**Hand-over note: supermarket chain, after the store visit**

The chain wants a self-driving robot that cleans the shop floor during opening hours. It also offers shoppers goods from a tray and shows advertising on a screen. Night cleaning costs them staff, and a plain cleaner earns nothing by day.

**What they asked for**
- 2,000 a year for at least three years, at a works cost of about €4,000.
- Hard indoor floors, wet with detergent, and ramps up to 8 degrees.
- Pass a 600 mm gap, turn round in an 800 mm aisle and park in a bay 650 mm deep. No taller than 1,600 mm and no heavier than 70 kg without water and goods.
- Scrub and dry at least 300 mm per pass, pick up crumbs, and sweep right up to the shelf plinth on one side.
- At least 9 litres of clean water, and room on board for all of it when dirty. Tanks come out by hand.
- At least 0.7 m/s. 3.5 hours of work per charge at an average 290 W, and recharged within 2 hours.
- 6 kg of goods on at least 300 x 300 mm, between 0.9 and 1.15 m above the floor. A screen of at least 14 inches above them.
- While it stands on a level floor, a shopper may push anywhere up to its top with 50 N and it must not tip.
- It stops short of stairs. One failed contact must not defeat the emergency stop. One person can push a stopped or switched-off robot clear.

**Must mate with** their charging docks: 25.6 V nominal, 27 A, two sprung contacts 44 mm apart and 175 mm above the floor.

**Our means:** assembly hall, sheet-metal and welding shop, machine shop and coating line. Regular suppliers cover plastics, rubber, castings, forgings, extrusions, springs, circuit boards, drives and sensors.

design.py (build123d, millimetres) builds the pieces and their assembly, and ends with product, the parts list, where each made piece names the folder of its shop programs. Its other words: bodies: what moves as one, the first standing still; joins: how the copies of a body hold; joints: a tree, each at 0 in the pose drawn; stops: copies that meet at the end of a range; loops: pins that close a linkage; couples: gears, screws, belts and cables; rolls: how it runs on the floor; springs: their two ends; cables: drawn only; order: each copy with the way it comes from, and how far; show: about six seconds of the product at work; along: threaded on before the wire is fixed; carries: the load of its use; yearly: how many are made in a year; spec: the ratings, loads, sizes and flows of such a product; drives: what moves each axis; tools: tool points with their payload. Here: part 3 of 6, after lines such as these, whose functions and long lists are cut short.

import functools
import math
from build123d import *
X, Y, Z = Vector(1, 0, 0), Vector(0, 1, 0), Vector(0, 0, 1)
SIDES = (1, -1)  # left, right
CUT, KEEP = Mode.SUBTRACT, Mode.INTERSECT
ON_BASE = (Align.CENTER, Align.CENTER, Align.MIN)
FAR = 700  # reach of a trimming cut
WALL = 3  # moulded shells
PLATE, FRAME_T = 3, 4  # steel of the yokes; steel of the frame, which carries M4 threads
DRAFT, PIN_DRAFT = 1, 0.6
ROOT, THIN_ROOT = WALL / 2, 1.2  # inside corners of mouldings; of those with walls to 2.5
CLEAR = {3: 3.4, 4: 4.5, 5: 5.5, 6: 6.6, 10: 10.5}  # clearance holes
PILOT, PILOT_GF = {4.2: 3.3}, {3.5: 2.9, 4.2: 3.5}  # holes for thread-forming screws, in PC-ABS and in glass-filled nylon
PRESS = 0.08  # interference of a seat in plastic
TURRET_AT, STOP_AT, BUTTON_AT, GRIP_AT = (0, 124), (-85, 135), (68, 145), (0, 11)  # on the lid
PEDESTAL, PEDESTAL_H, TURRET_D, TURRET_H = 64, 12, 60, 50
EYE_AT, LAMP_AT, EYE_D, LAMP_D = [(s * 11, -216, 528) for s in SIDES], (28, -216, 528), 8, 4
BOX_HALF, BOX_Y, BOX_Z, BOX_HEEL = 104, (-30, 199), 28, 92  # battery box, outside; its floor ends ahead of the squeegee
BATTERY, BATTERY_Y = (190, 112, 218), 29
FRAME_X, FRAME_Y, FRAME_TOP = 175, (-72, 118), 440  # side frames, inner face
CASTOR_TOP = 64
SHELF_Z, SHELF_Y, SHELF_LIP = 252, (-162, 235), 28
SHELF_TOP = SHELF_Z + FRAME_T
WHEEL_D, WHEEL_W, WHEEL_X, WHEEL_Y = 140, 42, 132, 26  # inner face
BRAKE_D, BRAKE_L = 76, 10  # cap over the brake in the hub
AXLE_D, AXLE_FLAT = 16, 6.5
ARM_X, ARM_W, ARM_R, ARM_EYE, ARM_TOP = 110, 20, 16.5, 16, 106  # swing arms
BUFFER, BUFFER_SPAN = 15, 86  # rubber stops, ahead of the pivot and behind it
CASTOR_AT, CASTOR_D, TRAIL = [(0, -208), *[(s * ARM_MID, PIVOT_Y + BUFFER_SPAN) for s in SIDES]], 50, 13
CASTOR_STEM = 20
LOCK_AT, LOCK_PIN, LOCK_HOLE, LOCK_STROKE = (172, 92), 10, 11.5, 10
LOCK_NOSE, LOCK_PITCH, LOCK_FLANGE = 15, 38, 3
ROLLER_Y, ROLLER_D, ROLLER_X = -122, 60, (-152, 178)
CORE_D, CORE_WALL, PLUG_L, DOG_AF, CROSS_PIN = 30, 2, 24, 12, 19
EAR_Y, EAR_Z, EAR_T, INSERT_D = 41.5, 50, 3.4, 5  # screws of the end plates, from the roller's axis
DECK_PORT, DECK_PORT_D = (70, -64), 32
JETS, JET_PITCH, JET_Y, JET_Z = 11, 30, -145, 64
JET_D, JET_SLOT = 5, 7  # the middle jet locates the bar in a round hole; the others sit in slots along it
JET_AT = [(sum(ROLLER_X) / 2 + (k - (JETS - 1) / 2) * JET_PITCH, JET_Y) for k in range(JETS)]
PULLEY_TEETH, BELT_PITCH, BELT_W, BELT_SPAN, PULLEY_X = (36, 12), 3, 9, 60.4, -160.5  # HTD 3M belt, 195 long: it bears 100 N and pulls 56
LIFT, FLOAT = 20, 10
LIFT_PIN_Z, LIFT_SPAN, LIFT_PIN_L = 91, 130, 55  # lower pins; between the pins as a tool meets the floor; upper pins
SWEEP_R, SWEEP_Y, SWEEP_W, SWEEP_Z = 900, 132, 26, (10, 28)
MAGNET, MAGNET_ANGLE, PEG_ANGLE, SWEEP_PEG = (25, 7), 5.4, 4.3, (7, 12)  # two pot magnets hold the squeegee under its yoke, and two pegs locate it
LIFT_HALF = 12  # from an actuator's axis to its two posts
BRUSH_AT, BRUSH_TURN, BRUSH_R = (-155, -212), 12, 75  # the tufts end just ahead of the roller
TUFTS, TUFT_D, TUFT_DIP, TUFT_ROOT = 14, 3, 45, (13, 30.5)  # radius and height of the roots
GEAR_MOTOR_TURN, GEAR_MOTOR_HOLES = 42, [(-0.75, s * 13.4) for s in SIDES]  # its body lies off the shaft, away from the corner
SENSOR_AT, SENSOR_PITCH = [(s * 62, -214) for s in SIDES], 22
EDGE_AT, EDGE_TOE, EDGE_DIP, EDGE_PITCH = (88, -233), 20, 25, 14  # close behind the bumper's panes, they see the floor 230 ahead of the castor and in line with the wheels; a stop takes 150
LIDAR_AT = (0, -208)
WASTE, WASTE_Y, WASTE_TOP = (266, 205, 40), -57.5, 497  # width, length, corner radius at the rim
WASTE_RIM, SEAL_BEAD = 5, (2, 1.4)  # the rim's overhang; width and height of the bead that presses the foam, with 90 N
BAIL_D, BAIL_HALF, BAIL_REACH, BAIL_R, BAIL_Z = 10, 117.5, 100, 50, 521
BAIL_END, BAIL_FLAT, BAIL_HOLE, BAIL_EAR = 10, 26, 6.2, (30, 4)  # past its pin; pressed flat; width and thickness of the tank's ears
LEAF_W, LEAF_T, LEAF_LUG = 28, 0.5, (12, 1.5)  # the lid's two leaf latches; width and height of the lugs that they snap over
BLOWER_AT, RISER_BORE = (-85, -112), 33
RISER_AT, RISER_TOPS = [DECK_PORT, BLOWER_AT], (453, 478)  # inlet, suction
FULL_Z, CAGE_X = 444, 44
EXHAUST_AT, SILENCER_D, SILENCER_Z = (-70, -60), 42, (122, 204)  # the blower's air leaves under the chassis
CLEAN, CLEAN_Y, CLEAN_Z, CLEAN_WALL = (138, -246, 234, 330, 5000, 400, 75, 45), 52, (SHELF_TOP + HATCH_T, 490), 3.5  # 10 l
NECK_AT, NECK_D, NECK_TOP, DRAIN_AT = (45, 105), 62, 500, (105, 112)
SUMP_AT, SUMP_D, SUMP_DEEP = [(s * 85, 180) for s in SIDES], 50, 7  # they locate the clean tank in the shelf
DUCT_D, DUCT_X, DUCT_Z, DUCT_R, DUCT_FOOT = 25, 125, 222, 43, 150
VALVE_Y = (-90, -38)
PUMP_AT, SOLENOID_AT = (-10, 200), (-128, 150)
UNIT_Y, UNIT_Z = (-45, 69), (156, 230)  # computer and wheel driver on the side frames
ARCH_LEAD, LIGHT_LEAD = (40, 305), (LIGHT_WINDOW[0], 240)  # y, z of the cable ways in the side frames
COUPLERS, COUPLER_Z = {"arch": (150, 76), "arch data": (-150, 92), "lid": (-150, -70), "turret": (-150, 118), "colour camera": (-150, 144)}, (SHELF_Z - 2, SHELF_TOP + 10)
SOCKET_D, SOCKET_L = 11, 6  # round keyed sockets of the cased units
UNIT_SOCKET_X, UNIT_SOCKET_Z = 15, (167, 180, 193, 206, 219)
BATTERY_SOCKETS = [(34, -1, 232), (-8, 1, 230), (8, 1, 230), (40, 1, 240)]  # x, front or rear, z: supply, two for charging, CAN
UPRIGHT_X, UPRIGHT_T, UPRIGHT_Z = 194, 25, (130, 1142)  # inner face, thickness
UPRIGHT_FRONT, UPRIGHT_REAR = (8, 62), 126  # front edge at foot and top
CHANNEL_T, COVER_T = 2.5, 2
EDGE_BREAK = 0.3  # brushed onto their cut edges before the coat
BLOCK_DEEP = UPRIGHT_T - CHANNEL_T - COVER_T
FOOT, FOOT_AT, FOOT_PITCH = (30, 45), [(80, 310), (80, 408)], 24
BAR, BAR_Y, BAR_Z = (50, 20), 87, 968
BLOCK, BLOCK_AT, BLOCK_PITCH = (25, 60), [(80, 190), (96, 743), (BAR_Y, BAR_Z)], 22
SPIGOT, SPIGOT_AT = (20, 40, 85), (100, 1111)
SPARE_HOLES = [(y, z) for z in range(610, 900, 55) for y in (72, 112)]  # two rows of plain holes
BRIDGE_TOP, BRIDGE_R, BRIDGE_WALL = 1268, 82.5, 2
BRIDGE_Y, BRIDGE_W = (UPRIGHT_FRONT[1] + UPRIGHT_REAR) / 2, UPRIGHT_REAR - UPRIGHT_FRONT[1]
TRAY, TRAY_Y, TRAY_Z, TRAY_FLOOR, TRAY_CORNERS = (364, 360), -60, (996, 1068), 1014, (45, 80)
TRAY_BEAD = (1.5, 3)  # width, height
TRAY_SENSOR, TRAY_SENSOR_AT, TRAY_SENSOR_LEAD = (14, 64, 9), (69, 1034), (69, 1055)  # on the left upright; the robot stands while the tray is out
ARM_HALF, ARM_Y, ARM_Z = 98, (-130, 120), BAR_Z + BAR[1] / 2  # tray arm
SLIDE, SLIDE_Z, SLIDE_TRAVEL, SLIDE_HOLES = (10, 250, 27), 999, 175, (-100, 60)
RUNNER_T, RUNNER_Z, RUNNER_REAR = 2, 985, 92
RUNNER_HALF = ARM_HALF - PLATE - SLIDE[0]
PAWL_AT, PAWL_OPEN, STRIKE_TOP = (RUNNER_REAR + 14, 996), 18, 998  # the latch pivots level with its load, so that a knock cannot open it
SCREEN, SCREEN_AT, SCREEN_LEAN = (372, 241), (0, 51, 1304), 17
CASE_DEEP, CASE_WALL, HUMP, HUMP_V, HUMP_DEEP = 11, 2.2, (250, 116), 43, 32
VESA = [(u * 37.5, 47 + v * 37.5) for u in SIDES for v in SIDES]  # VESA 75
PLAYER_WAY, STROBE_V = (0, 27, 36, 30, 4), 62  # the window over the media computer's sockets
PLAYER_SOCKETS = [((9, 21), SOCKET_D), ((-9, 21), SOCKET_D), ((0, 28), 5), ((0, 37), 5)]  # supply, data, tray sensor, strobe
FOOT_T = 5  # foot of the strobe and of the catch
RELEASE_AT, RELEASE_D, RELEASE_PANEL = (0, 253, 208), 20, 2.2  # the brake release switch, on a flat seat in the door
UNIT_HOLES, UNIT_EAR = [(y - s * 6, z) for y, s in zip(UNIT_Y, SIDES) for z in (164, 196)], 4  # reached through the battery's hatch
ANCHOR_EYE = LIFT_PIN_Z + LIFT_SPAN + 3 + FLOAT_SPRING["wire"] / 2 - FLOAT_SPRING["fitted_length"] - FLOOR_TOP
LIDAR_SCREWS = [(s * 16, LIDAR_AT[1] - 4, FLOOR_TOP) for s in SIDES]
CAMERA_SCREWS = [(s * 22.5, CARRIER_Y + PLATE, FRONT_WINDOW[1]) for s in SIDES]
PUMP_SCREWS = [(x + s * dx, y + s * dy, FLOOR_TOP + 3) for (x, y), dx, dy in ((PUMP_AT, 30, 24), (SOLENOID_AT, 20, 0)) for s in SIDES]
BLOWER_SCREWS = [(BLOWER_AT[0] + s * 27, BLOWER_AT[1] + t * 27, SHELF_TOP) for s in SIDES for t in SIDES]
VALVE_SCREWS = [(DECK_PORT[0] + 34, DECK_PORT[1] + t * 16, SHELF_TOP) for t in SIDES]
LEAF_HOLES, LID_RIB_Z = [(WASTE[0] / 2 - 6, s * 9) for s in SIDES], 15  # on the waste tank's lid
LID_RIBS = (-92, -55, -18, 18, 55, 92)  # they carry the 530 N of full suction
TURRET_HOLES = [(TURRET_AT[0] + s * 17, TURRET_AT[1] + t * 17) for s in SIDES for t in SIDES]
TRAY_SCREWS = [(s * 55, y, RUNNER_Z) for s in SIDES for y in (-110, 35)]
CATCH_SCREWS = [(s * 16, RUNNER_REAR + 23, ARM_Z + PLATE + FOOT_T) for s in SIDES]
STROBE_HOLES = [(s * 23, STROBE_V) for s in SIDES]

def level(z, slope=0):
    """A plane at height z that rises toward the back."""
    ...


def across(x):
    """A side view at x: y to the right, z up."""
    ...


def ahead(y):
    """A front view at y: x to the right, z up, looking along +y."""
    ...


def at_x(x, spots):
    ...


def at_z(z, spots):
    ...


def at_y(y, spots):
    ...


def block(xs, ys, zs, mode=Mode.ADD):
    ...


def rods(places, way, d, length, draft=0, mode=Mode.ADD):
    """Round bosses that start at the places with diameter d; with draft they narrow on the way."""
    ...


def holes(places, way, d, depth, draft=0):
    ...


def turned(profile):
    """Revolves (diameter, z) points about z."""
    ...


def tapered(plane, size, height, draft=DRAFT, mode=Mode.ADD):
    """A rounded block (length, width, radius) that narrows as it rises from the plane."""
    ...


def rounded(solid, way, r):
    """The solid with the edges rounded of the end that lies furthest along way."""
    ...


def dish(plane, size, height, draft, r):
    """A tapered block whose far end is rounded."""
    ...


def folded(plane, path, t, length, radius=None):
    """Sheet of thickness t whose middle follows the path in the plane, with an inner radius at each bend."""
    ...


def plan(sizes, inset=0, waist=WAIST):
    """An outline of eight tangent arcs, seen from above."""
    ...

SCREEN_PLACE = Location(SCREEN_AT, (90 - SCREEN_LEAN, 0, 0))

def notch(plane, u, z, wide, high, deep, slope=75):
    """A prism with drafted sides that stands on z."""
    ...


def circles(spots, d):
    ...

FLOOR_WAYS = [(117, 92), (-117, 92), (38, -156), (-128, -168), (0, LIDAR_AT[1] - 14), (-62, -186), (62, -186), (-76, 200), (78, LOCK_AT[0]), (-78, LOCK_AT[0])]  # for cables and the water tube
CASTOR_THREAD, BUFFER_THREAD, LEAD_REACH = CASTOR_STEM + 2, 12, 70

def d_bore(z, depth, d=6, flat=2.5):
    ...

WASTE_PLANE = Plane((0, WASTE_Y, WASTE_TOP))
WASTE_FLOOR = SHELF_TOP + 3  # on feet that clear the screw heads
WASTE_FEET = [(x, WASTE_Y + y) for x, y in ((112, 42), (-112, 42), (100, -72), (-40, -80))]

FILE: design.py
def waste_room(inset):
    with BuildPart() as room:
        tapered(WASTE_PLANE, (WASTE[0] - 2 * inset, WASTE[1] - 2 * inset, WASTE[2] - inset), WASTE_FLOOR + inset - WASTE_TOP)
        fillet(room.edges().group_by(Axis.Z)[0], 8 - inset)
    return room.part


def waste_rim(more=0):
    return WASTE[0] + 2 * more, WASTE[1] + 2 * more, WASTE[2] + more


BAIL_EAR_Y = BAIL_HALF - 0.2 * BAIL_D - 0.5 - BAIL_EAR[1] / 2
BAIL_PINS = [(0, WASTE_Y + s * (BAIL_EAR_Y - BAIL_EAR[1] / 2), BAIL_Z) for s in SIDES]


def waste_moulding():
    (wide, high), (lug, proud), top = SEAL_BEAD, LEAF_LUG, BAIL_Z + 9 - WASTE_TOP
    with BuildPart() as tank:
        for s in SIDES:
            tapered(Plane((0, WASTE_Y + s * BAIL_EAR_Y, WASTE_TOP)), (*BAIL_EAR, 1), top, PIN_DRAFT)
        with BuildSketch(ahead(FAR / 2)) as ear:
            with Locations((0, WASTE_TOP)):
                Trapezoid(BAIL_EAR[0] - 3, top, 84, align=(Align.CENTER, Align.MIN))
            fillet(ear.vertices().group_by(Axis.Y)[-1], 8)
        extrude(amount=FAR, mode=KEEP)
        add(waste_room(0))
        for size in (waste_rim(WASTE_RIM), (BAIL_EAR[0] + 14, 2 * BAIL_EAR_Y + BAIL_EAR[1] + 0.4, 4), (WASTE[0] + 2 * (WASTE_RIM + proud), lug, 0.5)):
            tapered(WASTE_PLANE, size, -WALL)
        tapered(WASTE_PLANE, waste_rim(wide / 2), high, 10)
        tapered(WASTE_PLANE, waste_rim(-wide / 2), high, -10, CUT)
        add(waste_room(WALL), mode=CUT)
        for spot, top in zip(RISER_AT, RISER_TOPS):
            rods(at_z(WASTE_FLOOR + 1, [spot]), Z, RISER_BORE + 5, top - WASTE_FLOOR - 1, DRAFT)
            fillet(tank.edges(Select.NEW), ROOT)
            holes(at_z(WASTE_FLOOR, [spot]), Z, RISER_BORE, top - WASTE_FLOOR, DRAFT)
        rods(at_z(WASTE_FLOOR, WASTE_FEET), -Z, 16, 3, 5)
        holes(at_z(SHELF_TOP, WASTE_FEET), Z, 11, 3, 5)
    return tank.part


def make_waste_tank():
    with BuildPart() as tank:
        add(waste_moulding())
        for place, s in zip(BAIL_PINS, SIDES):
            holes([place], Y * s, BAIL_HOLE, BAIL_EAR[1])
    return tank.part


BAIL_PATH = [(x, s * BAIL_HALF, 0) for s, x in ((1, -BAIL_END), (1, BAIL_REACH), (-1, BAIL_REACH), (-1, -BAIL_END))]


def make_tank_bail():
    """About the middle of its pins. Raised, it leaves 100 for the hand, and the lid comes out under it."""
    flat = BAIL_FLAT - BAIL_END
    round_again = flat + 1.2 * BAIL_D
    with BuildPart() as bail:
        with BuildSketch(Plane((round_again, BAIL_HALF, 0), z_dir=X)):
            Circle(BAIL_D / 2)
        sweep(path=bent([(round_again, BAIL_HALF, 0), *BAIL_PATH[1:3], (round_again, -BAIL_HALF, 0)], BAIL_R))
        for s in SIDES:
            with BuildSketch(Plane((flat, s * BAIL_HALF, 0), x_dir=Z, z_dir=X)) as pressed:
                SlotOverall(1.96 * BAIL_D, 0.4 * BAIL_D)
            with BuildSketch(Plane((round_again, s * BAIL_HALF, 0), x_dir=Z, z_dir=X)):
                Circle(BAIL_D / 2)
            loft(ruled=True)
            extrude(Plane((flat, s * BAIL_HALF, 0), x_dir=Z, z_dir=X) * pressed.sketch_local, BAIL_FLAT, dir=-X)
        holes([(0, -FAR / 2, 0)], Y, BAIL_HOLE, FAR)
    return bail.part


GASKET_T = 4


def make_tank_gasket():
    with BuildPart() as gasket:
        with BuildSketch():
            RectangleRounded(*waste_rim(WASTE_RIM))
            RectangleRounded(*waste_rim(-WALL), mode=CUT)
        extrude(amount=GASKET_T)
    return gasket.part


LEAF_BOSSES = [(s * x, s * y) for s in SIDES for x, y in LEAF_HOLES]


def make_tank_lid():
    with BuildPart() as lid:
        tapered(Plane.XY, waste_rim(WASTE_RIM), WALL)
        tapered(Plane.XY, waste_rim(-3.5), -10)  # spigot in the tank's mouth
        tapered(Plane.XY.offset(-10), waste_rim(-5.7), 10, mode=CUT)
        for x in LID_RIBS:
            tapered(Plane((x, 0, WALL)), (2.2, WASTE[1] - 4, 0.9), LID_RIB_Z - WALL)
        for x, y in LEAF_HOLES:  # these ribs run from latch to latch
            tapered(Plane((0, y, WALL)), (WASTE[0] + 5, 2.2, 0.9), LID_RIB_Z - WALL)
        rods(at_z(LID_RIB_Z, LEAF_BOSSES), -Z, 7.6, LID_RIB_Z - 1, -DRAFT)
        holes(at_z(LID_RIB_Z, LEAF_BOSSES), -Z, PILOT_GF[3.5], LID_RIB_Z - 2, PIN_DRAFT)
    return lid.part


def make_lid_latch():
    """About the tank's lid. Its flared tab rides over the lug until the window snaps on; a finger under the tab frees it."""
    x, top, catch, flare = WASTE[0] / 2 + WASTE_RIM + LEAF_T / 2, LID_RIB_Z + LEAF_T / 2, -GASKET_T - WALL, math.radians(25)
    knee = catch - 4
    with BuildPart() as latch:
        folded(ahead(LEAF_W / 2), [(LEAF_HOLES[0][0] - 6, top), (x, top), (x, knee), (x + 8 * math.sin(flare), knee - 8 * math.cos(flare))], LEAF_T, LEAF_W, 4 * LEAF_T)
        block((x - 1, x + 1), [s * (LEAF_LUG[0] / 2 + 1) for s in SIDES], (catch, catch + WALL + 2), CUT)
        holes(at_z(LID_RIB_Z, LEAF_HOLES), Z, 4, LEAF_T)
    return latch.part


def clean_body(inset):
    low, top = CLEAN_Z
    with BuildPart() as body:
        with BuildSketch(level(low + inset)) as base:
            add(plan(CLEAN, inset))
            with Locations((0, CLEAN_Y + inset)):
                Rectangle(FAR, FAR, align=(Align.CENTER, Align.MIN), mode=KEEP)
            fillet(base.vertices().group_by(Axis.Y)[0], 20 - inset)
        extrude(amount=top - low - 2 * inset)
        fillet(body.edges().group_by(Axis.Z)[0] + body.edges().group_by(Axis.Z)[-1], 12 - inset)
        rods(at_z(top - 10, [NECK_AT]), Z, NECK_D - 2 * inset, NECK_TOP - top + 10 - inset)
        root, rim = body.edges().filter_by(GeomType.CIRCLE).filter_by(lambda e: e.is_closed).sort_by(Axis.Z)
        fillet(root, 3 + inset)
        fillet(rim, 6 - inset)
        rods(at_z(low + inset, SUMP_AT), -Z, SUMP_D - 1.5 * inset, SUMP_DEEP, 15)
        foot, root = body.edges().filter_by(GeomType.CIRCLE).filter_by(lambda e: e.is_closed).group_by(Axis.Z)[:2]
        fillet(foot, 5 - inset)
        fillet(root, 2 + inset)
    return body.part


FILLER_D, DRAIN_D = 44, 24


def make_clean_tank():
    with BuildPart() as tank:
        add(clean_body(0))
        add(clean_body(CLEAN_WALL), mode=CUT)
        holes(at_z(NECK_TOP, [NECK_AT]), -Z, FILLER_D, CLEAN_WALL)
        holes(at_z(CLEAN_Z[1], [DRAIN_AT]), -Z, DRAIN_D, CLEAN_WALL)
    return tank.part


DUCT_PATH = [(0, SWEEP_Y, DUCT_FOOT), (0, SWEEP_Y, DUCT_Z), (DUCT_X, SWEEP_Y, DUCT_Z), (DUCT_X, VALVE_Y[1] - 20, DUCT_Z)]


def bent(path, radius):
    with BuildLine() as line:
        FilletPolyline(*path, radius=radius)
    return line.wire()


def make_wet_duct():
    with BuildPart() as duct:
        with BuildSketch(Plane(DUCT_PATH[0])):
            Circle(DUCT_D / 2)
            Circle(DUCT_D / 2 - 1.5, mode=CUT)
        sweep(path=bent(DUCT_PATH, DUCT_R))
    return duct.part


# ================================================================ arch
def upright_outline(inset):
    """The tapered side view, with front and rear edge drawn in by inset."""
    (low, top), (foot, head) = UPRIGHT_Z, UPRIGHT_FRONT
    Polygon((foot + inset, low), (UPRIGHT_REAR - inset, low), (UPRIGHT_REAR - inset, top), (head + inset, top), align=None)


@functools.cache
def upright_channel():
    (low, top), (foot, head) = UPRIGHT_Z, UPRIGHT_FRONT
    web, t = UPRIGHT_X + UPRIGHT_T - CHANNEL_T / 2, CHANNEL_T
    with BuildPart() as upright:
        with BuildSketch(across(web - t / 2)):
            upright_outline(4 * t)
        extrude(amount=t)
        for start, end, s in (((0, foot, low), (0, head, top), 1), ((0, UPRIGHT_REAR, low), (0, UPRIGHT_REAR, top), -1)):
            way = (Vector(end) - Vector(start)).normalized()
            folded(Plane(Vector(start) - way * 10, x_dir=X, z_dir=way), [(UPRIGHT_X, s * t / 2), (web, s * t / 2), (web, s * 5 * t)], t, top - low + 20)
        block((0, FAR), (-FAR, FAR), UPRIGHT_Z, KEEP)
    return upright.part


@functools.cache
def make_left_upright():
    with BuildPart() as upright:
        add(upright_channel())
        chamfer({*upright.edges().group_by(Axis.X)[0], *upright.edges().group_by(Axis.Z)[0]}, EDGE_BREAK)
    return upright.part


def make_right_upright():
    with BuildPart() as upright:
        mirror(make_left_upright(), Plane.YZ)
    return upright.part


COVER_SCREWS = BLOCK_AT[:2] + [SPIGOT_AT]
BAR_HOLES = [(BAR_Y, BAR_Z + s * BLOCK_PITCH) for s in SIDES]


def cover_blank():
    with BuildPart() as cover:
        with BuildSketch(across(0)):
            upright_outline(CHANNEL_T + 0.4)
            circles(COVER_SCREWS + BAR_HOLES, CLEAR[5])
            circles(SPARE_HOLES + [TRAY_SENSOR_LEAD], 4)
            circles([ARCH_LEAD], 16)
            with Locations(*FOOT_AT):
                Rectangle(FOOT[0] + 1, FOOT[1] + 1, mode=CUT)
        extrude(amount=COVER_T)
    return cover.part


def make_upright_cover():
    with BuildPart() as cover:
        add(cover_blank())
        chamfer([edge for face in cover.faces().filter_by(Plane.YZ) for edge in face.outer_wire().edges()], EDGE_BREAK)
    return cover.part


FOOT_DEEP, FOOT_THREAD = UPRIGHT_X + UPRIGHT_T - CHANNEL_T - FRAME_X - FRAME_T, 18


def make_foot_block():
    spots = [(0, s * FOOT_PITCH / 2, 0) for s in SIDES]
    with BuildPart() as foot:
        Box(*FOOT, FOOT_DEEP, align=ON_BASE)
        holes(spots, Z, 6, FOOT_THREAD)
        holes(spots, Z, 5, FOOT_DEEP)
    return foot.part


def make_upright_block():
    with BuildPart() as nut:
        Box(*BLOCK, BLOCK_DEEP, align=ON_BASE)
        holes([(0, k * BLOCK_PITCH, 0) for k in (-1, 0, 1)], Z, 5, BLOCK_DEEP)
    return nut.part


def make_bridge_spigot():
    with BuildPart() as spigot:
        with Locations((0, 14, 0)):
            Box(SPIGOT[1], SPIGOT[2], SPIGOT[0], align=ON_BASE)
        holes([(0, 0, 0)], Z, 5, SPIGOT[0])
    return spigot.part


BRIDGE_PATH = [(s * (UPRIGHT_X + UPRIGHT_T / 2), BRIDGE_Y, z) for s, z in ((1, UPRIGHT_Z[1]), (1, BRIDGE_TOP - UPRIGHT_T / 2), (-1, BRIDGE_TOP - UPRIGHT_T / 2), (-1, UPRIGHT_Z[1]))]
BRIDGE_LEAD, BRIDGE_CORNER = (0, BRIDGE_Y + 10, BRIDGE_TOP), 4


def make_bridge():
    with BuildPart() as bridge:
        with BuildSketch(Plane(BRIDGE_PATH[0])):
            RectangleRounded(UPRIGHT_T, BRIDGE_W, BRIDGE_CORNER)
            RectangleRounded(UPRIGHT_T - 2 * BRIDGE_WALL, BRIDGE_W - 2 * BRIDGE_WALL, BRIDGE_CORNER - BRIDGE_WALL, mode=CUT)
        sweep(path=bent(BRIDGE_PATH, BRIDGE_R))
        holes([BRIDGE_LEAD], -Z, 16, BRIDGE_WALL)
    return bridge.part


def make_crossbar():
    with BuildPart() as bar:
        with BuildSketch(Plane.YZ):
            RectangleRounded(*BAR, 3)
            RectangleRounded(BAR[0] - 4, BAR[1] - 4, 1, mode=CUT)
        extrude(amount=UPRIGHT_X - PLATE, both=True)
    return bar.part


def make_crossbar_plate():
    with BuildPart() as plate:
        with BuildSketch():
            RectangleRounded(BAR[0] + 10, BLOCK[1], 5)
            circles([(0, s * BLOCK_PITCH) for s in SIDES], CLEAR[5])
            circles([(0, 0)], 6)  # vent
        extrude(amount=PLATE)
    return plate.part


def make_tray_arm():
    x, z, top = ARM_HALF - PLATE / 2, ARM_Z + PLATE / 2, SLIDE_Z + 11
    with BuildPart() as arm:
        folded(ahead(ARM_Y[1]), [(-x, top), (-x, z), (x, z), (x, top)], PLATE, ARM_Y[1] - ARM_Y[0])
        holes([(-ARM_HALF, y, SLIDE_Z) for y in SLIDE_HOLES], X, CLEAR[4], 2 * ARM_HALF)
        holes(at_z(ARM_Z, TRAY_SCREWS), Z, 14, PLATE)  # for the driver
        holes(at_z(ARM_Z, CATCH_SCREWS), Z, 3, PLATE)
    return arm.part


def make_tray_runner():
    x, z, top = RUNNER_HALF - RUNNER_T / 2, RUNNER_Z + RUNNER_T / 2, SLIDE_Z + 11
    with BuildPart() as runner:
        folded(ahead(RUNNER_REAR - 10), [(-x, top), (-x, z), (x, z), (x, top)], RUNNER_T, RUNNER_REAR - 10 - ARM_Y[0])
        folded(across(-20), [(RUNNER_REAR - 20, z), (RUNNER_REAR - RUNNER_T / 2, z), (RUNNER_REAR - RUNNER_T / 2, STRIKE_TOP)], RUNNER_T, 40)  # strike of the latch
        holes([(-RUNNER_HALF, y, SLIDE_Z) for y in SLIDE_HOLES], X, CLEAR[4], 2 * RUNNER_HALF)
        holes(TRAY_SCREWS, Z, CLEAR[4], RUNNER_T)
    return runner.part


def tray_room(z0, z1, inset0, inset1):
    with BuildPart() as room:
        for z, inset in ((z0, inset0), (z1, inset1)):
            with BuildSketch(level(z)) as rim:
                with Locations((0, TRAY_Y)):
                    Rectangle(TRAY[0] - 2 * inset, TRAY[1] - 2 * inset)
                for k, r in zip((0, -1), TRAY_CORNERS):
                    fillet(rim.vertices().group_by(Axis.Y)[k], r - inset)
        loft(ruled=True)
    return room.part


TRAY_LEAN = 2  # the wall leans out by this


def make_tray():
    low, top = TRAY_Z
    with BuildPart() as tray:
        add(tray_room(low, top, TRAY_LEAN, 0))
        add(tray_room(top - TRAY_BEAD[1], top, 0.2 - TRAY_BEAD[0], -TRAY_BEAD[0]))
        add(tray_room(TRAY_FLOOR + WALL, top, WALL + 1.4, WALL), mode=CUT)
        fillet(tray.faces().filter_by(Plane.XY).sort_by(SortBy.AREA)[-2:].sort_by(Axis.Z)[-1].edges(), 1.5)
        add(rounded(tray_room(low, TRAY_FLOOR, TRAY_LEAN + 2.2, TRAY_LEAN + 2.5), Z, THIN_ROOT), mode=CUT)
        add(notch(ahead(TRAY_Y + TRAY[1] / 2 + 1), 0, low, 2 * ARM_HALF + 12, TRAY_FLOOR - low, 40, 85), mode=CUT)  # for the arm
        rods(at_z(RUNNER_Z + RUNNER_T, TRAY_SCREWS), Z, 8, TRAY_FLOOR - RUNNER_Z - 1, -PIN_DRAFT)
        holes(at_z(RUNNER_Z + RUNNER_T, TRAY_SCREWS), Z, PILOT[4.2], TRAY_FLOOR - RUNNER_Z - RUNNER_T, PIN_DRAFT)
        for x in (-140, -112, 112, 140):  # ribs
            tapered(Plane((x, TRAY_Y - 12, TRAY_FLOOR)), (1.8, 280, 0.6), -9)
    return tray.part


def screen_room(inset):
    r = THIN_ROOT + CASE_WALL - inset
    with BuildPart() as room:
        add(dish(Plane.XY, (SCREEN[0] - 3.6 * inset, SCREEN[1] - 3.6 * inset, 7 if not inset else 4), inset - CASE_DEEP, 4 if inset else 10, r))
        add(dish(Plane((0, HUMP_V, -5)), (HUMP[0] - 2 * inset, HUMP[1] - 2 * inset, 20 - inset), 5 + inset - HUMP_DEEP, 8, r))
        fillet(room.faces().filter_by(Plane.XY).sort_by(Axis.Z)[1].inner_wires()[0].edges(), THIN_ROOT + inset)
    return room.part


SPEAKER_AT, PLAYER_AT = (-82, HUMP_V), (0, HUMP_V)
PLAYER = (56, 84, 16)

def player_way():
    u, v, wide, high, r = PLAYER_WAY
    with BuildPart() as way:
        tapered(Plane((u, v, -HUMP_DEEP - PLATE)), (wide, high, r), PLATE + 3)
    return way.part


def make_screen_case():
    floor = CASE_WALL - HUMP_DEEP
    with BuildPart() as case:
        add(screen_room(0))
        add(screen_room(CASE_WALL), mode=CUT)
        tapered(Plane.XY, (SCREEN[0] - 3.2, SCREEN[1] - 3.2, 5.4), -2.4, mode=CUT)  # rebate of the glass
        rods(at_z(floor, VESA), Z, 10, 7, DRAFT)
        holes(at_z(-HUMP_DEEP, VESA), Z, INSERT_D, 10)
        add(player_way(), mode=CUT)
        holes(at_z(-HUMP_DEEP, STROBE_HOLES), Z, 4, 3)  # for the tips of the strobe's screws
        with BuildSketch(level(-HUMP_DEEP)):  # the speaker's grille
            with Locations(SPEAKER_AT):
                with GridLocations(6, 0, 5, 1):
                    SlotOverall(24, 3, rotation=90)
        extrude(amount=3, mode=CUT)
    return case.part


def on_screen(spots, w):
    return [(SCREEN_PLACE * Location((u, v, w))).position for u, v in spots]


SCREEN_NORMAL = Plane(SCREEN_PLACE).z_dir


def make_screen_bracket():
    z = BRIDGE_TOP + PLATE / 2
    top = on_screen([(0, VESA[0][1] + 11)], -HUMP_DEEP - PLATE / 2)[0]
    knee = top.Y - (top.Z - z) * math.tan(math.radians(SCREEN_LEAN))
    back = -HUMP_DEEP - PLATE
    with BuildPart() as bracket:
        folded(across(-50), [(UPRIGHT_REAR - 7, z), (knee, z), (top.Y, top.Z)], PLATE, 100, 4)
        holes([BRIDGE_LEAD], Z, 16, PLATE)
        holes(on_screen(VESA, back), SCREEN_NORMAL, CLEAR[4], PLATE)
        with BuildSketch(Plane(SCREEN_PLACE).offset(back)):
            with Locations(PLAYER_WAY[:2]):
                RectangleRounded(*PLAYER_WAY[2:])
        extrude(amount=PLATE, mode=CUT)
        holes(on_screen(STROBE_HOLES, back), SCREEN_NORMAL, 3, PLATE)
        holes(on_screen([(0, STROBE_V)], back), SCREEN_NORMAL, 10, PLATE)  # room for the stub of the case's gate; the strobe covers it
    return bracket.part


# ================================================================ standard parts
PITCH = {3: 0.5, 4: 0.7, 5: 0.8, 6: 1, 10: 1.5, 12: 1.75}
HEADS = {"ISO4762": {3: (5.5, 3, 2.5), 4: (7, 4, 3), 5: (8.5, 5, 4), 6: (10, 6, 5)}, "ISO7380": {3: (5.7, 1.65, 2), 4: (7.6, 2.2, 2.5), 5: (9.5, 2.75, 3), 6: (10.5, 3.3, 4)},
         "TAPPING": {3.5: (6.6, 2.9, 2.5), 4.2: (8, 3.4, 3)}}  # diameter, height, key


def socket(z, key, depth):
    with BuildSketch(level(z)) as recess:
        RegularPolygon(key / 2, 6, major_radius=False)
    extrude(recess.sketch, -depth, mode=CUT)


@functools.cache
def make_screw(name):
    kind, size = name.split()
    d, length = map(float, size.lstrip("M").split("x"))
    with BuildPart() as screw:
        if kind == "ISO4026":
            turned([(0, 0), (d, 0), (d, 0.6 - length), (d - 1.2, -length), (0, -length)])
            socket(0, d / 2, 3)
        else:
            head, high, key = HEADS[kind][d]
            crown = [(head, 0.9 * high), (0.9 * head, high)] if kind == "ISO4762" else [(head, 0.2 * high), (0.8 * head, 0.7 * high), (0.55 * head, high)]
            tip = [(d, 0.8 * d - length), (0.2 * d, -length)] if kind == "TAPPING" else [(d, 0.12 * d - length), (0.78 * d, -length)]
            turned([(0, -length), *tip[::-1], (d, 0), (head, 0), *crown, (0, high)])
            socket(high, key, 0.55 * high)
    return screw.part


@functools.cache
def make_nut(d, flats, high):
    with BuildPart() as nut:
        with BuildSketch():
            RegularPolygon(flats / 2, 6, major_radius=False)
            Circle(d / 2, mode=CUT)
        extrude(amount=high)
    return nut.part


@functools.cache
def make_lock_nut(d):
    """ISO 10511, with its nylon ring."""
    flats, high, total = {4: (7, 3.2, 5), 5: (8, 4.7, 6.2)}[d]
    with BuildPart() as nut:
        add(make_nut(d, flats, high))
        turned([(d, high), (0.94 * flats, high), (0.8 * flats, total), (d, total)])
    return nut.part


@functools.cache
def make_sleeve(bore, outer, length, flange=0, flange_t=0):
    """A spacer, insert, standoff, bush or bearing ring; a flange lies under z = 0."""
    with BuildPart() as sleeve:
        turned([(bore, length), (outer, length), (outer, 0), *([(flange, 0), (flange, -flange_t)] if flange else []), (bore, -flange_t)])
    return sleeve.part


@functools.cache
def make_shoulder_screw(d, length, thread, reach):
    head = d + 4
    with BuildPart() as screw:
        turned([(0, 4), (head - 1, 4), (head, 3.5), (head, 0), (d - 0.04, 0), (d - 0.04, -length), (thread, -length), (thread, 0.4 - length - reach), (thread - 0.8, -length - reach), (0, -length - reach)])
        socket(4, d / 2, 2.5)
    return screw.part


@functools.cache
def make_standoff(male, female, flats, length, stud):
    with BuildPart() as post:
        with BuildSketch():
            RegularPolygon(flats / 2, 6, major_radius=False)
        extrude(amount=length)
        rods([(0, 0, 0)], -Z, male, stud)
        holes([(0, 0, length)], -Z, female, 12)
    return post.part


def make_e_clip(groove, outer, t):
    with BuildPart() as clip:
        with BuildSketch():
            Circle(outer / 2)
            Circle(groove / 2, mode=CUT)
            Rectangle(outer, 0.85 * groove, align=(Align.MIN, Align.CENTER), mode=CUT)
        extrude(amount=t)
    return clip.part


def make_grommet(hole, bore, panel):
    """Its barb lies under the panel, its flange above."""
    barb, lip, high = hole + 1.2, hole + 3, 1.5
    with BuildPart() as grommet:
        turned([(bore, -high), (hole - 0.6, -high), (barb, -0.3), (barb, 0), (hole, 0), (hole, panel), (lip, panel), (lip, panel + 0.4), (lip - 2, panel + high), (bore, panel + high)])
    return grommet.part


def make_o_ring():
    with BuildPart() as ring:
        Torus(15.5, 1.5)
    return ring.part


# ================================================================ bought units unless named in the skin's sizes
def make_hub_stator():
    """Axle, wound stator and brake; z runs outward from the swing arm's inner face."""
    inner = WHEEL_X - ARM_X
    end = inner + WHEEL_W + BRAKE_L - 3
    with BuildPart() as stator:
        turned([(0, 0), (AXLE_D - 1, 0), (AXLE_D - 0.04, 0.5), (AXLE_D - 0.04, ARM_W), (20, ARM_W), (20, inner + 8), (98, inner + 8), (98, inner + 34),
                (BRAKE_D - 8, inner + 34), (BRAKE_D - 8, end), (0, end)])
        block((-8, 8), (-8, -AXLE_FLAT), (0, ARM_W), CUT)
    return stator.part


def make_hub_rotor():
    end = WHEEL_W + BRAKE_L
    with BuildPart() as rotor:
        turned([(20.1, 0), (118, 0), (118, WHEEL_W), (104, WHEEL_W), (100, WHEEL_W - 1), (BRAKE_D, WHEEL_W - 1), (BRAKE_D - 2, end), (0, end),
                (0, end - 2.8), (BRAKE_D - 7, end - 2.8), (BRAKE_D - 7, 34.5), (99, 34.5), (99, 7.5), (20.1, 7.5)])
        holes([(54 * math.cos(k * math.pi / 3), 54 * math.sin(k * math.pi / 3), WHEEL_W) for k in range(6)], -Z, 6, 1.5)
    return rotor.part


def make_tyre():
    with BuildPart() as tyre:
        Cylinder(WHEEL_D / 2, WHEEL_W, align=ON_BASE)
        fillet(tyre.edges().filter_by(GeomType.CIRCLE), 6)
        holes([(0, 0, 0)], Z, 118, WHEEL_W)
        with BuildSketch(Plane.XZ):
            with Locations(*[(WHEEL_D / 2, WHEEL_W / 2 + s * 7) for s in SIDES]):
                Rectangle(4, 2.5)
        revolve(axis=Axis.Z, mode=CUT)
    return tyre.part


def make_castor_stem():
    with BuildPart() as stem:
        turned([(0, 54), (16, 54), (16, 55.9), (10, 55.9), (10, CASTOR_TOP + CASTOR_STEM), (0, CASTOR_TOP + CASTOR_STEM)])
        with BuildSketch(level(59.1)):  # for the spanner
            RegularPolygon(15, 6, major_radius=False, rotation=30)
        extrude(amount=CASTOR_TOP - 59.1)
    return stem.part


def make_buffer():
    with BuildPart() as buffer:
        Cylinder(BUFFER / 2, BUFFER, align=ON_BASE)
        rods([(0, 0, 0)], -Z, 4, BUFFER_THREAD - 2)
    return buffer.part


def make_lock_case():
    """z runs outward from the inner face of the battery box's wall."""
    with BuildPart() as case:
        with BuildSketch():
            SlotOverall(LOCK_PITCH + 12, 28)
            circles([(s * LOCK_PITCH / 2, 0) for s in SIDES], CLEAR[4])
        extrude(amount=-LOCK_FLANGE)
        turned([(0, -50), (26, -50), (26, 0), (LOCK_NOSE, 0), (LOCK_NOSE, 6), (LOCK_NOSE - 1, 6.5), (0, 6.5)])
        holes([(0, 0, -20)], Z, LOCK_PIN + 0.06, 30)
        holes([(0, 0, -20)], -Z, 14.1, 10 + LOCK_STROKE)
    return case.part


def make_lock_pin():
    tip = ARM_X - 2 - BOX_HALF + PLATE + LOCK_STROKE  # drawn in, it is 2 clear of the arm
    with BuildPart() as pin:
        turned([(0, -30), (14, -30), (14, -20), (LOCK_PIN, -20), (LOCK_PIN, tip - 2), (LOCK_PIN - 2.5, tip), (0, tip)])
    return pin.part


def make_release_switch():
    """A snap-in rocker switch; the panel's front lies on z = 0."""
    r, wing = RELEASE_D / 2 - 0.15, RELEASE_PANEL + 0.05
    with BuildPart() as body:
        turned([(0, -14), (2 * r, -14), (2 * r, 0), (23, 0), (23, 1), (21, 2), (17, 2), (17, -5), (0, -5)])
        with BuildSketch(Plane.XZ):
            for s in SIDES:
                Polygon((s * (r - 1), -wing), (s * (r + 0.8), -wing), (s * (r - 0.2), -13), (s * (r - 1), -13), align=None)
        extrude(amount=2.5, both=True)
        for s in SIDES:  # terminals
            block((-2.4, 2.4), (s * 3.1, s * 3.9), (-22, -14))
    return body.part


def make_release_rocker():
    with BuildPart() as rocker:
        Cylinder(8.3, 10, align=(Align.CENTER, Align.CENTER, Align.CENTER))
        split(bisect_by=level(3.2, 10), keep=Keep.BOTTOM)
    return rocker.part


def make_castor_fork():
    axle = CASTOR_D / 2
    with BuildPart() as fork:
        with BuildSketch(across(-13)) as side:
            Polygon((-13, 59), (-13, 50), (TRAIL - 5, axle - 7), (TRAIL + 7, axle - 7), (17, 59), align=None)
            fillet(side.vertices().group_by(Axis.Y)[0], 4)
        extrude(amount=26)
        block((-10.5, 10.5), (-30, 30), (0, 56), CUT)
        holes([(0, 0, 56)], Z, 10.1, 3)
        rods([(-14, TRAIL, axle)], X, 6, 28)
    return fork.part


def make_castor_wheel():
    with BuildPart() as wheel:
        Cylinder(CASTOR_D / 2, 20, rotation=(0, 90, 0))
        fillet(wheel.edges().filter_by(GeomType.CIRCLE), 5)
        holes([(-10, 0, 0)], X, 6.1, 20)
    return wheel.part


def make_actuator_case():
    """Hangs from its upper pin, which lies along x; the motor stands toward -y."""
    with BuildPart() as case:
        with BuildSketch(level(-30)):
            with Locations((0, -12)):
                SlotCenterToCenter(24, 23, rotation=90)
        extrude(amount=20)
        rods([(0, -24, -30)], -Z, 23, 20)
        rods([(0, 0, -30)], -Z, 20, 68)
        block((-6, 6), (-7, 7), (-10, 0))
        rods([(-LIFT_HALF + 0.5, 0, 0)], X, 14, 2 * LIFT_HALF - 1)
        holes([(-LIFT_HALF, 0, 0)], X, 6.05, 2 * LIFT_HALF)
        holes([(0, 0, -98)], Z, 10.1, 62)
    return case.part


def make_actuator_rod():
    with BuildPart() as rod:
        rods([(0, 0, 0)], Z, 10, LIFT_SPAN - 37 - LIFT)
        rods([(-5, 0, 0)], X, 12, 10)
        holes([(-5, 0, 0)], X, 5, 10)
    return rod.part


def make_spring_anchor():
    with BuildPart() as anchor:
        with BuildSketch():
            RegularPolygon(3.5, 6, major_radius=False)
        extrude(amount=3)
        rods([(0, 0, -FRAME_T - 1)], Z, 4, FRAME_T + 1)
        block((-3, 3), (-0.8, 0.8), (3, ANCHOR_EYE + 2.5))
        holes([(0, -1, ANCHOR_EYE - 0.75)], Y, 3, 2)
    return anchor.part


def make_roller_motor():
    with BuildPart() as motor:
        turned([(5.05, 0), (42, 0), (42, 12), (41, 12), (41, 76), (42, 76), (42, 88), (40, 90), (0, 90), (0, 12), (5.05, 12)])
        turned([(5.05, 0), (13.9, 0), (13.9, -2), (5.05, -2)])
        holes([(s * 12.5, 0, 0) for s in SIDES], Z, 3, 6)
    return motor.part


def make_roller_motor_shaft():
    with BuildPart() as shaft:
        rods([(0, 0, 11.9)], -Z, 5, 32)
        block((-3, 3), (2, 3), (-21, -5.5), CUT)
    return shaft.part


PULLEY_R = [n * BELT_PITCH / (2 * math.pi) - 0.381 for n in PULLEY_TEETH]


def make_pulley(k, bore, flat):
    """The small one has flanges, which guide the belt; the large one has a hub, which bears on the bearing's inner ring."""
    wide = BELT_W + 4
    with BuildPart() as pulley:
        with BuildSketch():
            Circle(PULLEY_R[k])
            with PolarLocations(PULLEY_R[k], PULLEY_TEETH[k]):
                Rectangle(2.5, 1.6, mode=CUT)
        extrude(amount=wide)
        if k:
            rods([(0, 0, 0), (0, 0, wide - 1.5)], Z, 2 * PULLEY_R[k] + 4, 1.5)
        else:
            rods([(0, 0, 0)], -Z, 12, 1)
        d_bore(-1, wide + 1, bore, flat)
    return pulley.part


def make_belt():
    lean = math.asin((PULLEY_R[0] - PULLEY_R[1]) / BELT_SPAN)
    with BuildPart() as belt:
        with BuildSketch():
            for more, mode in ((1.2, Mode.ADD), (0.02, CUT)):
                big, small = (r + more for r in PULLEY_R)
                a, b = (big * math.cos(lean), big * math.sin(lean)), (small * math.cos(lean), BELT_SPAN + small * math.sin(lean))
                with BuildLine():
                    Line(a, b)
                    ThreePointArc(b, (0, BELT_SPAN + small), (-b[0], b[1]))
                    Line((-b[0], b[1]), (-a[0], a[1]))
                    ThreePointArc((-a[0], a[1]), (0, -big), a)
                make_face(mode=mode)
        extrude(amount=BELT_W)
    return belt.part


def make_bristles():
    """A sleeve with six rows of nylon bristles, twisted in a V so that they work the dirt toward the tray."""
    half = (ROLLER_X[1] - ROLLER_X[0]) / 2
    with BuildSketch() as rows:
        Circle(CORE_D / 2 + 2)
        with PolarLocations(ROLLER_D / 2 - 7.7, 6):
            Rectangle(15, 5)
        Circle(CORE_D / 2 + 0.05, mode=CUT)
    with BuildPart() as sleeve:
        add(Solid.extrude_linear_with_rotation(rows.face(), (0, 0, 0), (0, 0, half), -60))
        mirror(about=level(half))
    return sleeve.part


def make_latch():
    with BuildPart() as latch:
        with BuildSketch():
            SlotOverall(22, 13, rotation=90)
        extrude(amount=3.5)
        fillet(latch.edges().group_by(Axis.Z)[-1], 1.2)
        rods([(0, 0, 0)], -Z, 4, 8)
    return latch.part


def make_spray_bar():
    with BuildPart() as bar:
        rods([(JET_AT[0][0] - 5, JET_AT[0][1], JET_Z + 4)], X, 8, JET_AT[-1][0] - JET_AT[0][0] + 10)
        rods(at_z(JET_Z + 3, JET_AT), -Z, JET_D, 15)
        rods([(FLOOR_WAYS[2][0], JET_Y, JET_Z + 4)], Z, 6, 14)
    return bar.part


def make_gear_motor():
    """37 mm spur gear motor; its shaft turns about z and points to -z."""
    with BuildPart() as motor:
        with BuildPart():
            rods([(7, 0, 0)], Z, 37, 24)
            rods([(7, 0, 24)], Z, 34.5, 30.8)
            rods([(7, 0, 54.8)], Z, 10, 2.5)
        rods([(0, 0, 0)], -Z, 12, 6)
        holes([(0, 0, -6)], Z, 6.06, 12)
        holes(at_z(0, GEAR_MOTOR_HOLES), Z, 3, 3.5)
        for s in SIDES:
            block((5.5, 8.5), (s * 11, s * 11.5), (54.8, 59))
    return motor.part


def make_gear_motor_shaft():
    with BuildPart() as shaft:
        rods([(0, 0, 5.9)], -Z, 6, 26.9)
        block((-3, 3), (2.5, 3), (-21, -9), CUT)
        holes([(0, 0, -21)], Z, 3, 8)
    return shaft.part


def make_tuft():
    root, dip = 8, math.radians(TUFT_DIP)
    with BuildPart() as tuft:
        with BuildLine(Plane.XZ) as path:
            Line((0, 0), (0, root))
            JernArc((0, root), (0, 1), (BRUSH_R - TUFT_ROOT[0] - root * math.cos(dip)) / math.sin(dip), TUFT_DIP)
        with BuildSketch():
            Circle(TUFT_D / 2 - 0.03)
        sweep(path=path.wire())
    return tuft.part


def make_battery():
    with BuildPart() as battery:
        Box(*BATTERY, align=ON_BASE)
        fillet(battery.edges().filter_by(Axis.Z), 6)
        block((-55, 55), (-36, 36), (BATTERY[2] - 28, BATTERY[2]), CUT)
        rods([(-55, 0, BATTERY[2] - 5)], X, 10, 110)  # handle
        for x, s, z in BATTERY_SOCKETS:
            holes([(x, s * BATTERY[1] / 2, z - BOX_Z - PLATE)], -Y * s, SOCKET_D, SOCKET_L)
    return battery.part


def make_unit(thick):
    """Computer or wheel driver: a finned case that hangs on a side frame at x = 0."""
    with BuildPart() as unit:
        block((0, thick), UNIT_Y, UNIT_Z)
        with Locations((thick, sum(UNIT_Y) / 2, sum(UNIT_Z) / 2)):
            with GridLocations(0, 9, 1, 11):
                Box(12, 5, 100, mode=CUT)
        block((0, UNIT_EAR), (UNIT_Y[0] - 12, UNIT_Y[1] + 12), (UNIT_Z[0], UNIT_Z[1] - 26))
        holes(at_x(0, UNIT_HOLES), X, CLEAR[4], UNIT_EAR)
        for y, s in zip(UNIT_Y, SIDES):
            holes([(UNIT_SOCKET_X, y, z) for z in UNIT_SOCKET_Z], Y * s, SOCKET_D, SOCKET_L)
    return unit.part


def port_spigot(top):
    """Enters a riser of the waste tank; it has the groove of an O-ring 28 x 3."""
    groove = top + FRAME_T + 8
    turned([(26, top), (32.2, top), (32.2, groove), (28, groove), (28, groove + 3.8), (32, groove + 3.8), (32, groove + 7), (30, groove + 9), (26, groove + 9)])


def make_blower():
    outlet = Vector(EXHAUST_AT) - Vector(BLOWER_AT)
    low = SILENCER_Z[1] - SHELF_Z
    with BuildPart() as blower:
        turned([(0, -20), (26, -20), (26, 0), (90, 0), (94, -4), (94, low + 2), (62, low + 2), (62, -90), (56, -94), (0, -94)])
        port_spigot(0)
        rods(at_z(low, [tuple(outlet)]), Z, SILENCER_D, 40)
        rods(at_z(low, [tuple(outlet)]), -Z, 32, 14)
        holes([(0, 0, -38)], Z, 86, 22)  # volute
        holes(at_z(low - 14, [tuple(outlet)]), Z, 28, 46)
        holes([(x - BLOWER_AT[0], y - BLOWER_AT[1], 0) for x, y, z in BLOWER_SCREWS], -Z, 4, 8)
    return blower.part


def make_silencer():
    low, top = SILENCER_Z
    with BuildPart() as silencer:
        turned([(28, low), (SILENCER_D - 2, low), (SILENCER_D, low + 1), (SILENCER_D, top), (32 - PRESS, top), (32 - PRESS, top - 15), (28, top - 15)])
    return silencer.part


VALVE_FOOT = 186


def make_diverter():
    """About the port in the shelf."""
    side, y0, y1, low = DUCT_X - DECK_PORT[0], VALVE_Y[0] - DECK_PORT[1], VALVE_Y[1] - DECK_PORT[1], DUCT_Z - SHELF_Z
    with BuildPart() as valve:
        block((-26, side + 20), (y0, y1), (low - 20, 0))
        fillet(valve.edges().filter_by(Axis.Z), 6)
        rods([(0, 0, VALVE_FOOT - SHELF_Z)], Z, DECK_PORT_D, 20)
        port_spigot(0)
        holes([(0, 0, 0)], -Z, 26, SHELF_Z - VALVE_FOOT)
        holes([(side, y1, low)], -Y, DUCT_D - PRESS, 20)
        holes([(side, y1, low)], -Y, DUCT_D - 3, 36)
        holes([(0, 0, low)], X, 18, side)
        holes([(x - DECK_PORT[0], y - DECK_PORT[1], 0) for x, y, z in VALVE_SCREWS], -Z, 4, 8)
    return valve.part


def make_pump():
    with BuildPart() as pump:
        block((-38, 38), (-30, 30), (0, 3))
        rods([(-48, 0, 23.5)], X, 37, 58)
        block((10, 42), (-19, 19), (3, 44))
        block((-30, 10), (-10, 10), (3, 8))
        rods([(42, 0, 24)], X, 6, 10)
        rods([(26, 0, 44)], Z, 6, 8)
        holes([(x - PUMP_AT[0], y - PUMP_AT[1], 0) for x, y, z in PUMP_SCREWS[:2]], Z, CLEAR[4], 3)
    return pump.part


def make_solenoid():
    with BuildPart() as valve:
        block((-26, 26), (-12, 12), (0, 3))
        block((-12, 12), (-12, 12), (3, 24))
        rods([(0, 0, 24)], Z, 24, 30)
        rods([(0, -22, 14)], Y, 6, 44)
        holes([(x - SOLENOID_AT[0], 0, 0) for x, y, z in PUMP_SCREWS[2:]], Z, CLEAR[4], 3)
    return valve.part


def make_strainer():
    """A lance about its hole in the tank's top; it pulls out by its elbow, with the mesh at its foot."""
    foot = CLEAN_Z[0] + CLEAN_WALL + 1 - CLEAN_Z[1]
    with BuildPart() as strainer:
        turned([(0, foot), (DRAIN_D - 2, foot), (DRAIN_D - 2, foot + 24), (8, foot + 28), (8, -9), (DRAIN_D - 1, -9), (DRAIN_D + 1, -CLEAN_WALL - 0.6), (DRAIN_D, -CLEAN_WALL), (DRAIN_D, 0),
                (DRAIN_D + 6, 0), (DRAIN_D + 6, 3), (14, 3), (14, 16), (0, 16)])
        rods([(0, 0, 9)], X, 11, 18)
        holes([(0, 0, foot)], Z, 4, 11 - foot)
        holes([(0, 0, 9)], X, 4, 18)
    return strainer.part


def make_coupler():
    """About the shelf's top; a keyed socket looks up, and one down."""
    low, top = (z - SHELF_TOP for z in COUPLER_Z)
    with BuildPart() as coupler:
        with BuildSketch():
            RegularPolygon(9.5, 6, major_radius=False, rotation=30)
        extrude(amount=4)
        rods([(0, 0, low)], Z, 16, -low)
        rods([(0, 0, 0)], Z, 15, top)
        holes([(0, 0, low)], Z, SOCKET_D, SOCKET_L)
        holes([(0, 0, top)], -Z, SOCKET_D, SOCKET_L)
    return coupler.part


def make_pot_magnet():
    with BuildPart() as magnet:
        turned([(CLEAR[4], 0), (MAGNET[0], 0), MAGNET, (9, MAGNET[1]), (9, WALL), (CLEAR[4], WALL)])
    return magnet.part


def make_duct_clip():
    """About its screw, on top of the shelf."""
    low = DUCT_Z - SHELF_TOP
    with BuildPart() as clip:
        block((-7, 7), (-7, 7), (low, -FRAME_T))
        rods([(0, -7, low)], Y, DUCT_D + 6, 14)
        holes([(0, -7, low)], Y, DUCT_D, 14)
        holes([(0, 0, -FRAME_T)], -Z, 4, 10)
    return clip.part


BAIL_GROOVE = (4, 0.75, BAIL_EAR[1] + 0.4 * BAIL_D + 0.8)  # DIN 6799 size 4


def make_bail_pin():
    d, wide, at = BAIL_GROOVE
    with BuildPart() as pin:
        turned([(0, -2), (9, -2), (9, 0), (6, 0), (6, at), (d, at), (d, at + wide), (6, at + wide), (6, 11.4), (5, 12), (0, 12)])
    return pin.part


def make_ring_terminal():
    """Its barrel points to +y."""
    with BuildPart() as terminal:
        rods([(0, 0, 0)], Z, 12, 0.8)
        block((-3, 3), (0, 11), (0, 0.8))
        rods([(0, 10, 3.5)], Y, 7, 11)
        holes([(0, 0, 0)], Z, 6.4, 0.8)
    return terminal.part


def make_filler_cap():
    with BuildPart() as cap:
        turned([(0, 11), (NECK_D, 11), (NECK_D + 4, 9), (NECK_D + 4, 0), (FILLER_D, 0), (FILLER_D, -CLEAN_WALL - 0.2), (FILLER_D + 1, -CLEAN_WALL - 0.7), (FILLER_D - 1, -8), (FILLER_D - 4, -8), (FILLER_D - 4, 8), (0, 8)])
        tapered(Plane.XY.offset(11), (8, NECK_D - 6, 3), 12, -8)  # grip
        holes([(14, 0, 8)], Z, 2, 3)  # vent
    return cap.part


def riser_d(z):
    return RISER_BORE + 5 - 2 * (z - WASTE_FLOOR - 1) * math.tan(math.radians(DRAFT))


def riser_socket(mouth, outer, top):
    turned([(riser_d(mouth - 14), -14), (42, -14), (42, 0), (outer, 0), (outer, top), (0, top), (0, top - 3), (28, top - 3), (28, 0), (riser_d(mouth), 0)])


def make_air_filter():
    """A hood over the suction riser draws from a cage beside it, whose float shuts 20 under the riser's mouth."""
    high = 18
    with BuildPart() as cartridge:
        riser_socket(RISER_TOPS[1], 42, high)
        with BuildSketch():
            with Locations((CAGE_X / 2, 0)):
                SlotCenterToCenter(CAGE_X, 42)
        extrude(amount=high)
        rods([(CAGE_X, 0, 0)], -Z, 42, 56)
        block((0, CAGE_X), (-12, 12), (2, high - 2), CUT)
        holes([(0, 0, 0), (CAGE_X, 0, 0)], Z, 26, high - 2)
        holes([(CAGE_X, 0, 0)], -Z, 26, 3)
        holes([(CAGE_X, 0, -3)], -Z, 36, 50)
        with Locations((CAGE_X, 0, -29)):
            with PolarLocations(20, 12):
                Box(8, 5, 44, mode=CUT)
    return cartridge.part


def make_elbow():
    """It points to the back, away from the filter."""
    with BuildPart() as elbow:
        riser_socket(RISER_TOPS[0], 40, 42)
        rods([(0, 0, 22)], Y, 32, 44)
        holes([(0, 0, 22)], Y, 28, 44)
        holes([(0, 0, 0)], Z, 28, 39)
    return elbow.part


def make_inlet_flap():
    """The suction opens it; it keeps the water in when the tank is carried."""
    with BuildPart() as flap:
        rods([(0, 44, 22)], Y, 31, 1.5)
    return flap.part


def make_dust_bag():
    low, top = WASTE_FLOOR + WALL, RISER_TOPS[0] + 44
    with BuildPart() as bag:
        for inset, mode in ((0, Mode.ADD), (1, CUT)):
            with BuildSketch(level(low + inset)) as outline:
                with Locations((0, WASTE_Y)):
                    RectangleRounded(WASTE[0] - 26 - 2 * inset, WASTE[1] - 26 - 2 * inset, 36 - inset)
                with Locations((DECK_PORT[0] + 70, DECK_PORT[1] - 70), (BLOWER_AT[0] + CAGE_X - 74, BLOWER_AT[1] - 74)):
                    RectangleRounded(200 + 2 * inset, 200 + 2 * inset, 12 + inset, mode=CUT)
            extrude(amount=top - low - 2 * inset, mode=mode)
        holes([(*DECK_PORT, RISER_TOPS[0] + 22)], Y, 31.3, 40)  # the collar stretches over the elbow
    return bag.part


def make_turret_lidar():
    with BuildPart() as lidar:
        turned([(0, 0), (TURRET_D, 0), (TURRET_D, 8), (TURRET_D - 3, 9), (TURRET_D - 4, TURRET_H - 9), (TURRET_D - 1, TURRET_H - 8), (TURRET_D - 2, TURRET_H - 4), (TURRET_D - 14, TURRET_H), (0, TURRET_H)])
        with PolarLocations(TURRET_D / 2 - 2.5, 4, 45):
            Box(4, 6, TURRET_H - 7, align=ON_BASE)
        rods([(0, 0, z) for z in (16, 24, 32)], Z, TURRET_D - 1.5, 1.5)  # rings of the guard
        holes([(x - TURRET_AT[0], y - TURRET_AT[1], 0) for x, y in TURRET_HOLES], Z, 3, 8)
    return lidar.part


def make_front_lidar():
    with BuildPart() as lidar:
        turned([(0, 0), (48, 0), (48, -3), (45, -4), (45, -18), (52, -19), (52, -36), (0, -36)])
        holes([(x, y - LIDAR_AT[1], 0) for x, y, z in LIDAR_SCREWS], -Z, 3, 7)
    return lidar.part


def make_depth_camera():
    """Its back lies on z = 0."""
    with BuildPart() as camera:
        with BuildSketch():
            SlotOverall(90, 25)
        extrude(amount=24)
        holes([(x, 0, 24) for x in (-30, -8, 12, 30)], -Z, 9, 1)
        holes([(x, 0, 0) for x, y, z in CAMERA_SCREWS], Z, 3, 6)
    return camera.part


def make_eye_camera():
    with BuildPart() as camera:
        x, y, z = EYE_AT[0]
        block((-22, LAMP_AT[0] + 4), (y + 6.5, y + 15), (z - 7, z + 2.5))
        rods(at_y(y + 1.5, EYE_AT), Y, EYE_D - 0.1, 6)
        rods(at_y(y + 2.5, [LAMP_AT]), Y, LAMP_D - 0.1, 5)
    return camera.part


def make_range_sensor(hole):
    with BuildPart() as sensor:
        Box(SENSOR_PITCH + 8, 16, 12, align=ON_BASE)
        holes([(s * SENSOR_PITCH / 2, 0, 0) for s in SIDES], Z, hole, 12)
        holes([(0, 0, 0)] if hole > 3 else [(0, -8, 6)], Z if hole > 3 else Y, 7, 1)
    return sensor.part


def make_edge_sensor():
    """It looks toward -y and down."""
    dip = math.radians(EDGE_DIP)
    with BuildPart() as sensor:
        Box(EDGE_PITCH + 8, 12, 34, align=ON_BASE)
        rods([(0, -3, 27)], Vector(0, -math.cos(dip), -math.sin(dip)), 12, 9)
        holes([(s * EDGE_PITCH / 2, 0, 0) for s in SIDES], Z, 3, 8)
    return sensor.part


def make_media_computer():
    with BuildPart() as player:
        Box(*PLAYER, align=ON_BASE)
        for (u, v), d in PLAYER_SOCKETS:
            holes([(u - PLAYER_AT[0], v - PLAYER_AT[1], 0)], Z, d, SOCKET_L)
    return player.part


def make_plain(*sizes):
    """A cased module or a strip that is stuck on."""
    with BuildPart() as module:
        Box(*sizes, align=ON_BASE)
    return module.part


def make_round(*profile):
    with BuildPart() as part:
        turned(profile)
    return part.part


def make_strobe():
    with BuildPart() as strobe:
        with BuildSketch():
            SlotOverall(56, 12)
        extrude(amount=FOOT_T)
        turned([(0, 0), (36, 0), (36, 14), (28, 21), (0, 23)])
        holes([(u, 0, 0) for u, v in STROBE_HOLES], Z, CLEAR[3], FOOT_T)
    return strobe.part


def make_display():
    with BuildPart() as display:
        with BuildSketch(level(-1.9)):
            RectangleRounded(SCREEN[0] - 5.6, SCREEN[1] - 5.6, 4.2)
        extrude(amount=1.9)  # cover glass
        block((-176, 176), (-110, 96), (-5.8, -1.9))  # 15.6 inch panel
    return display.part
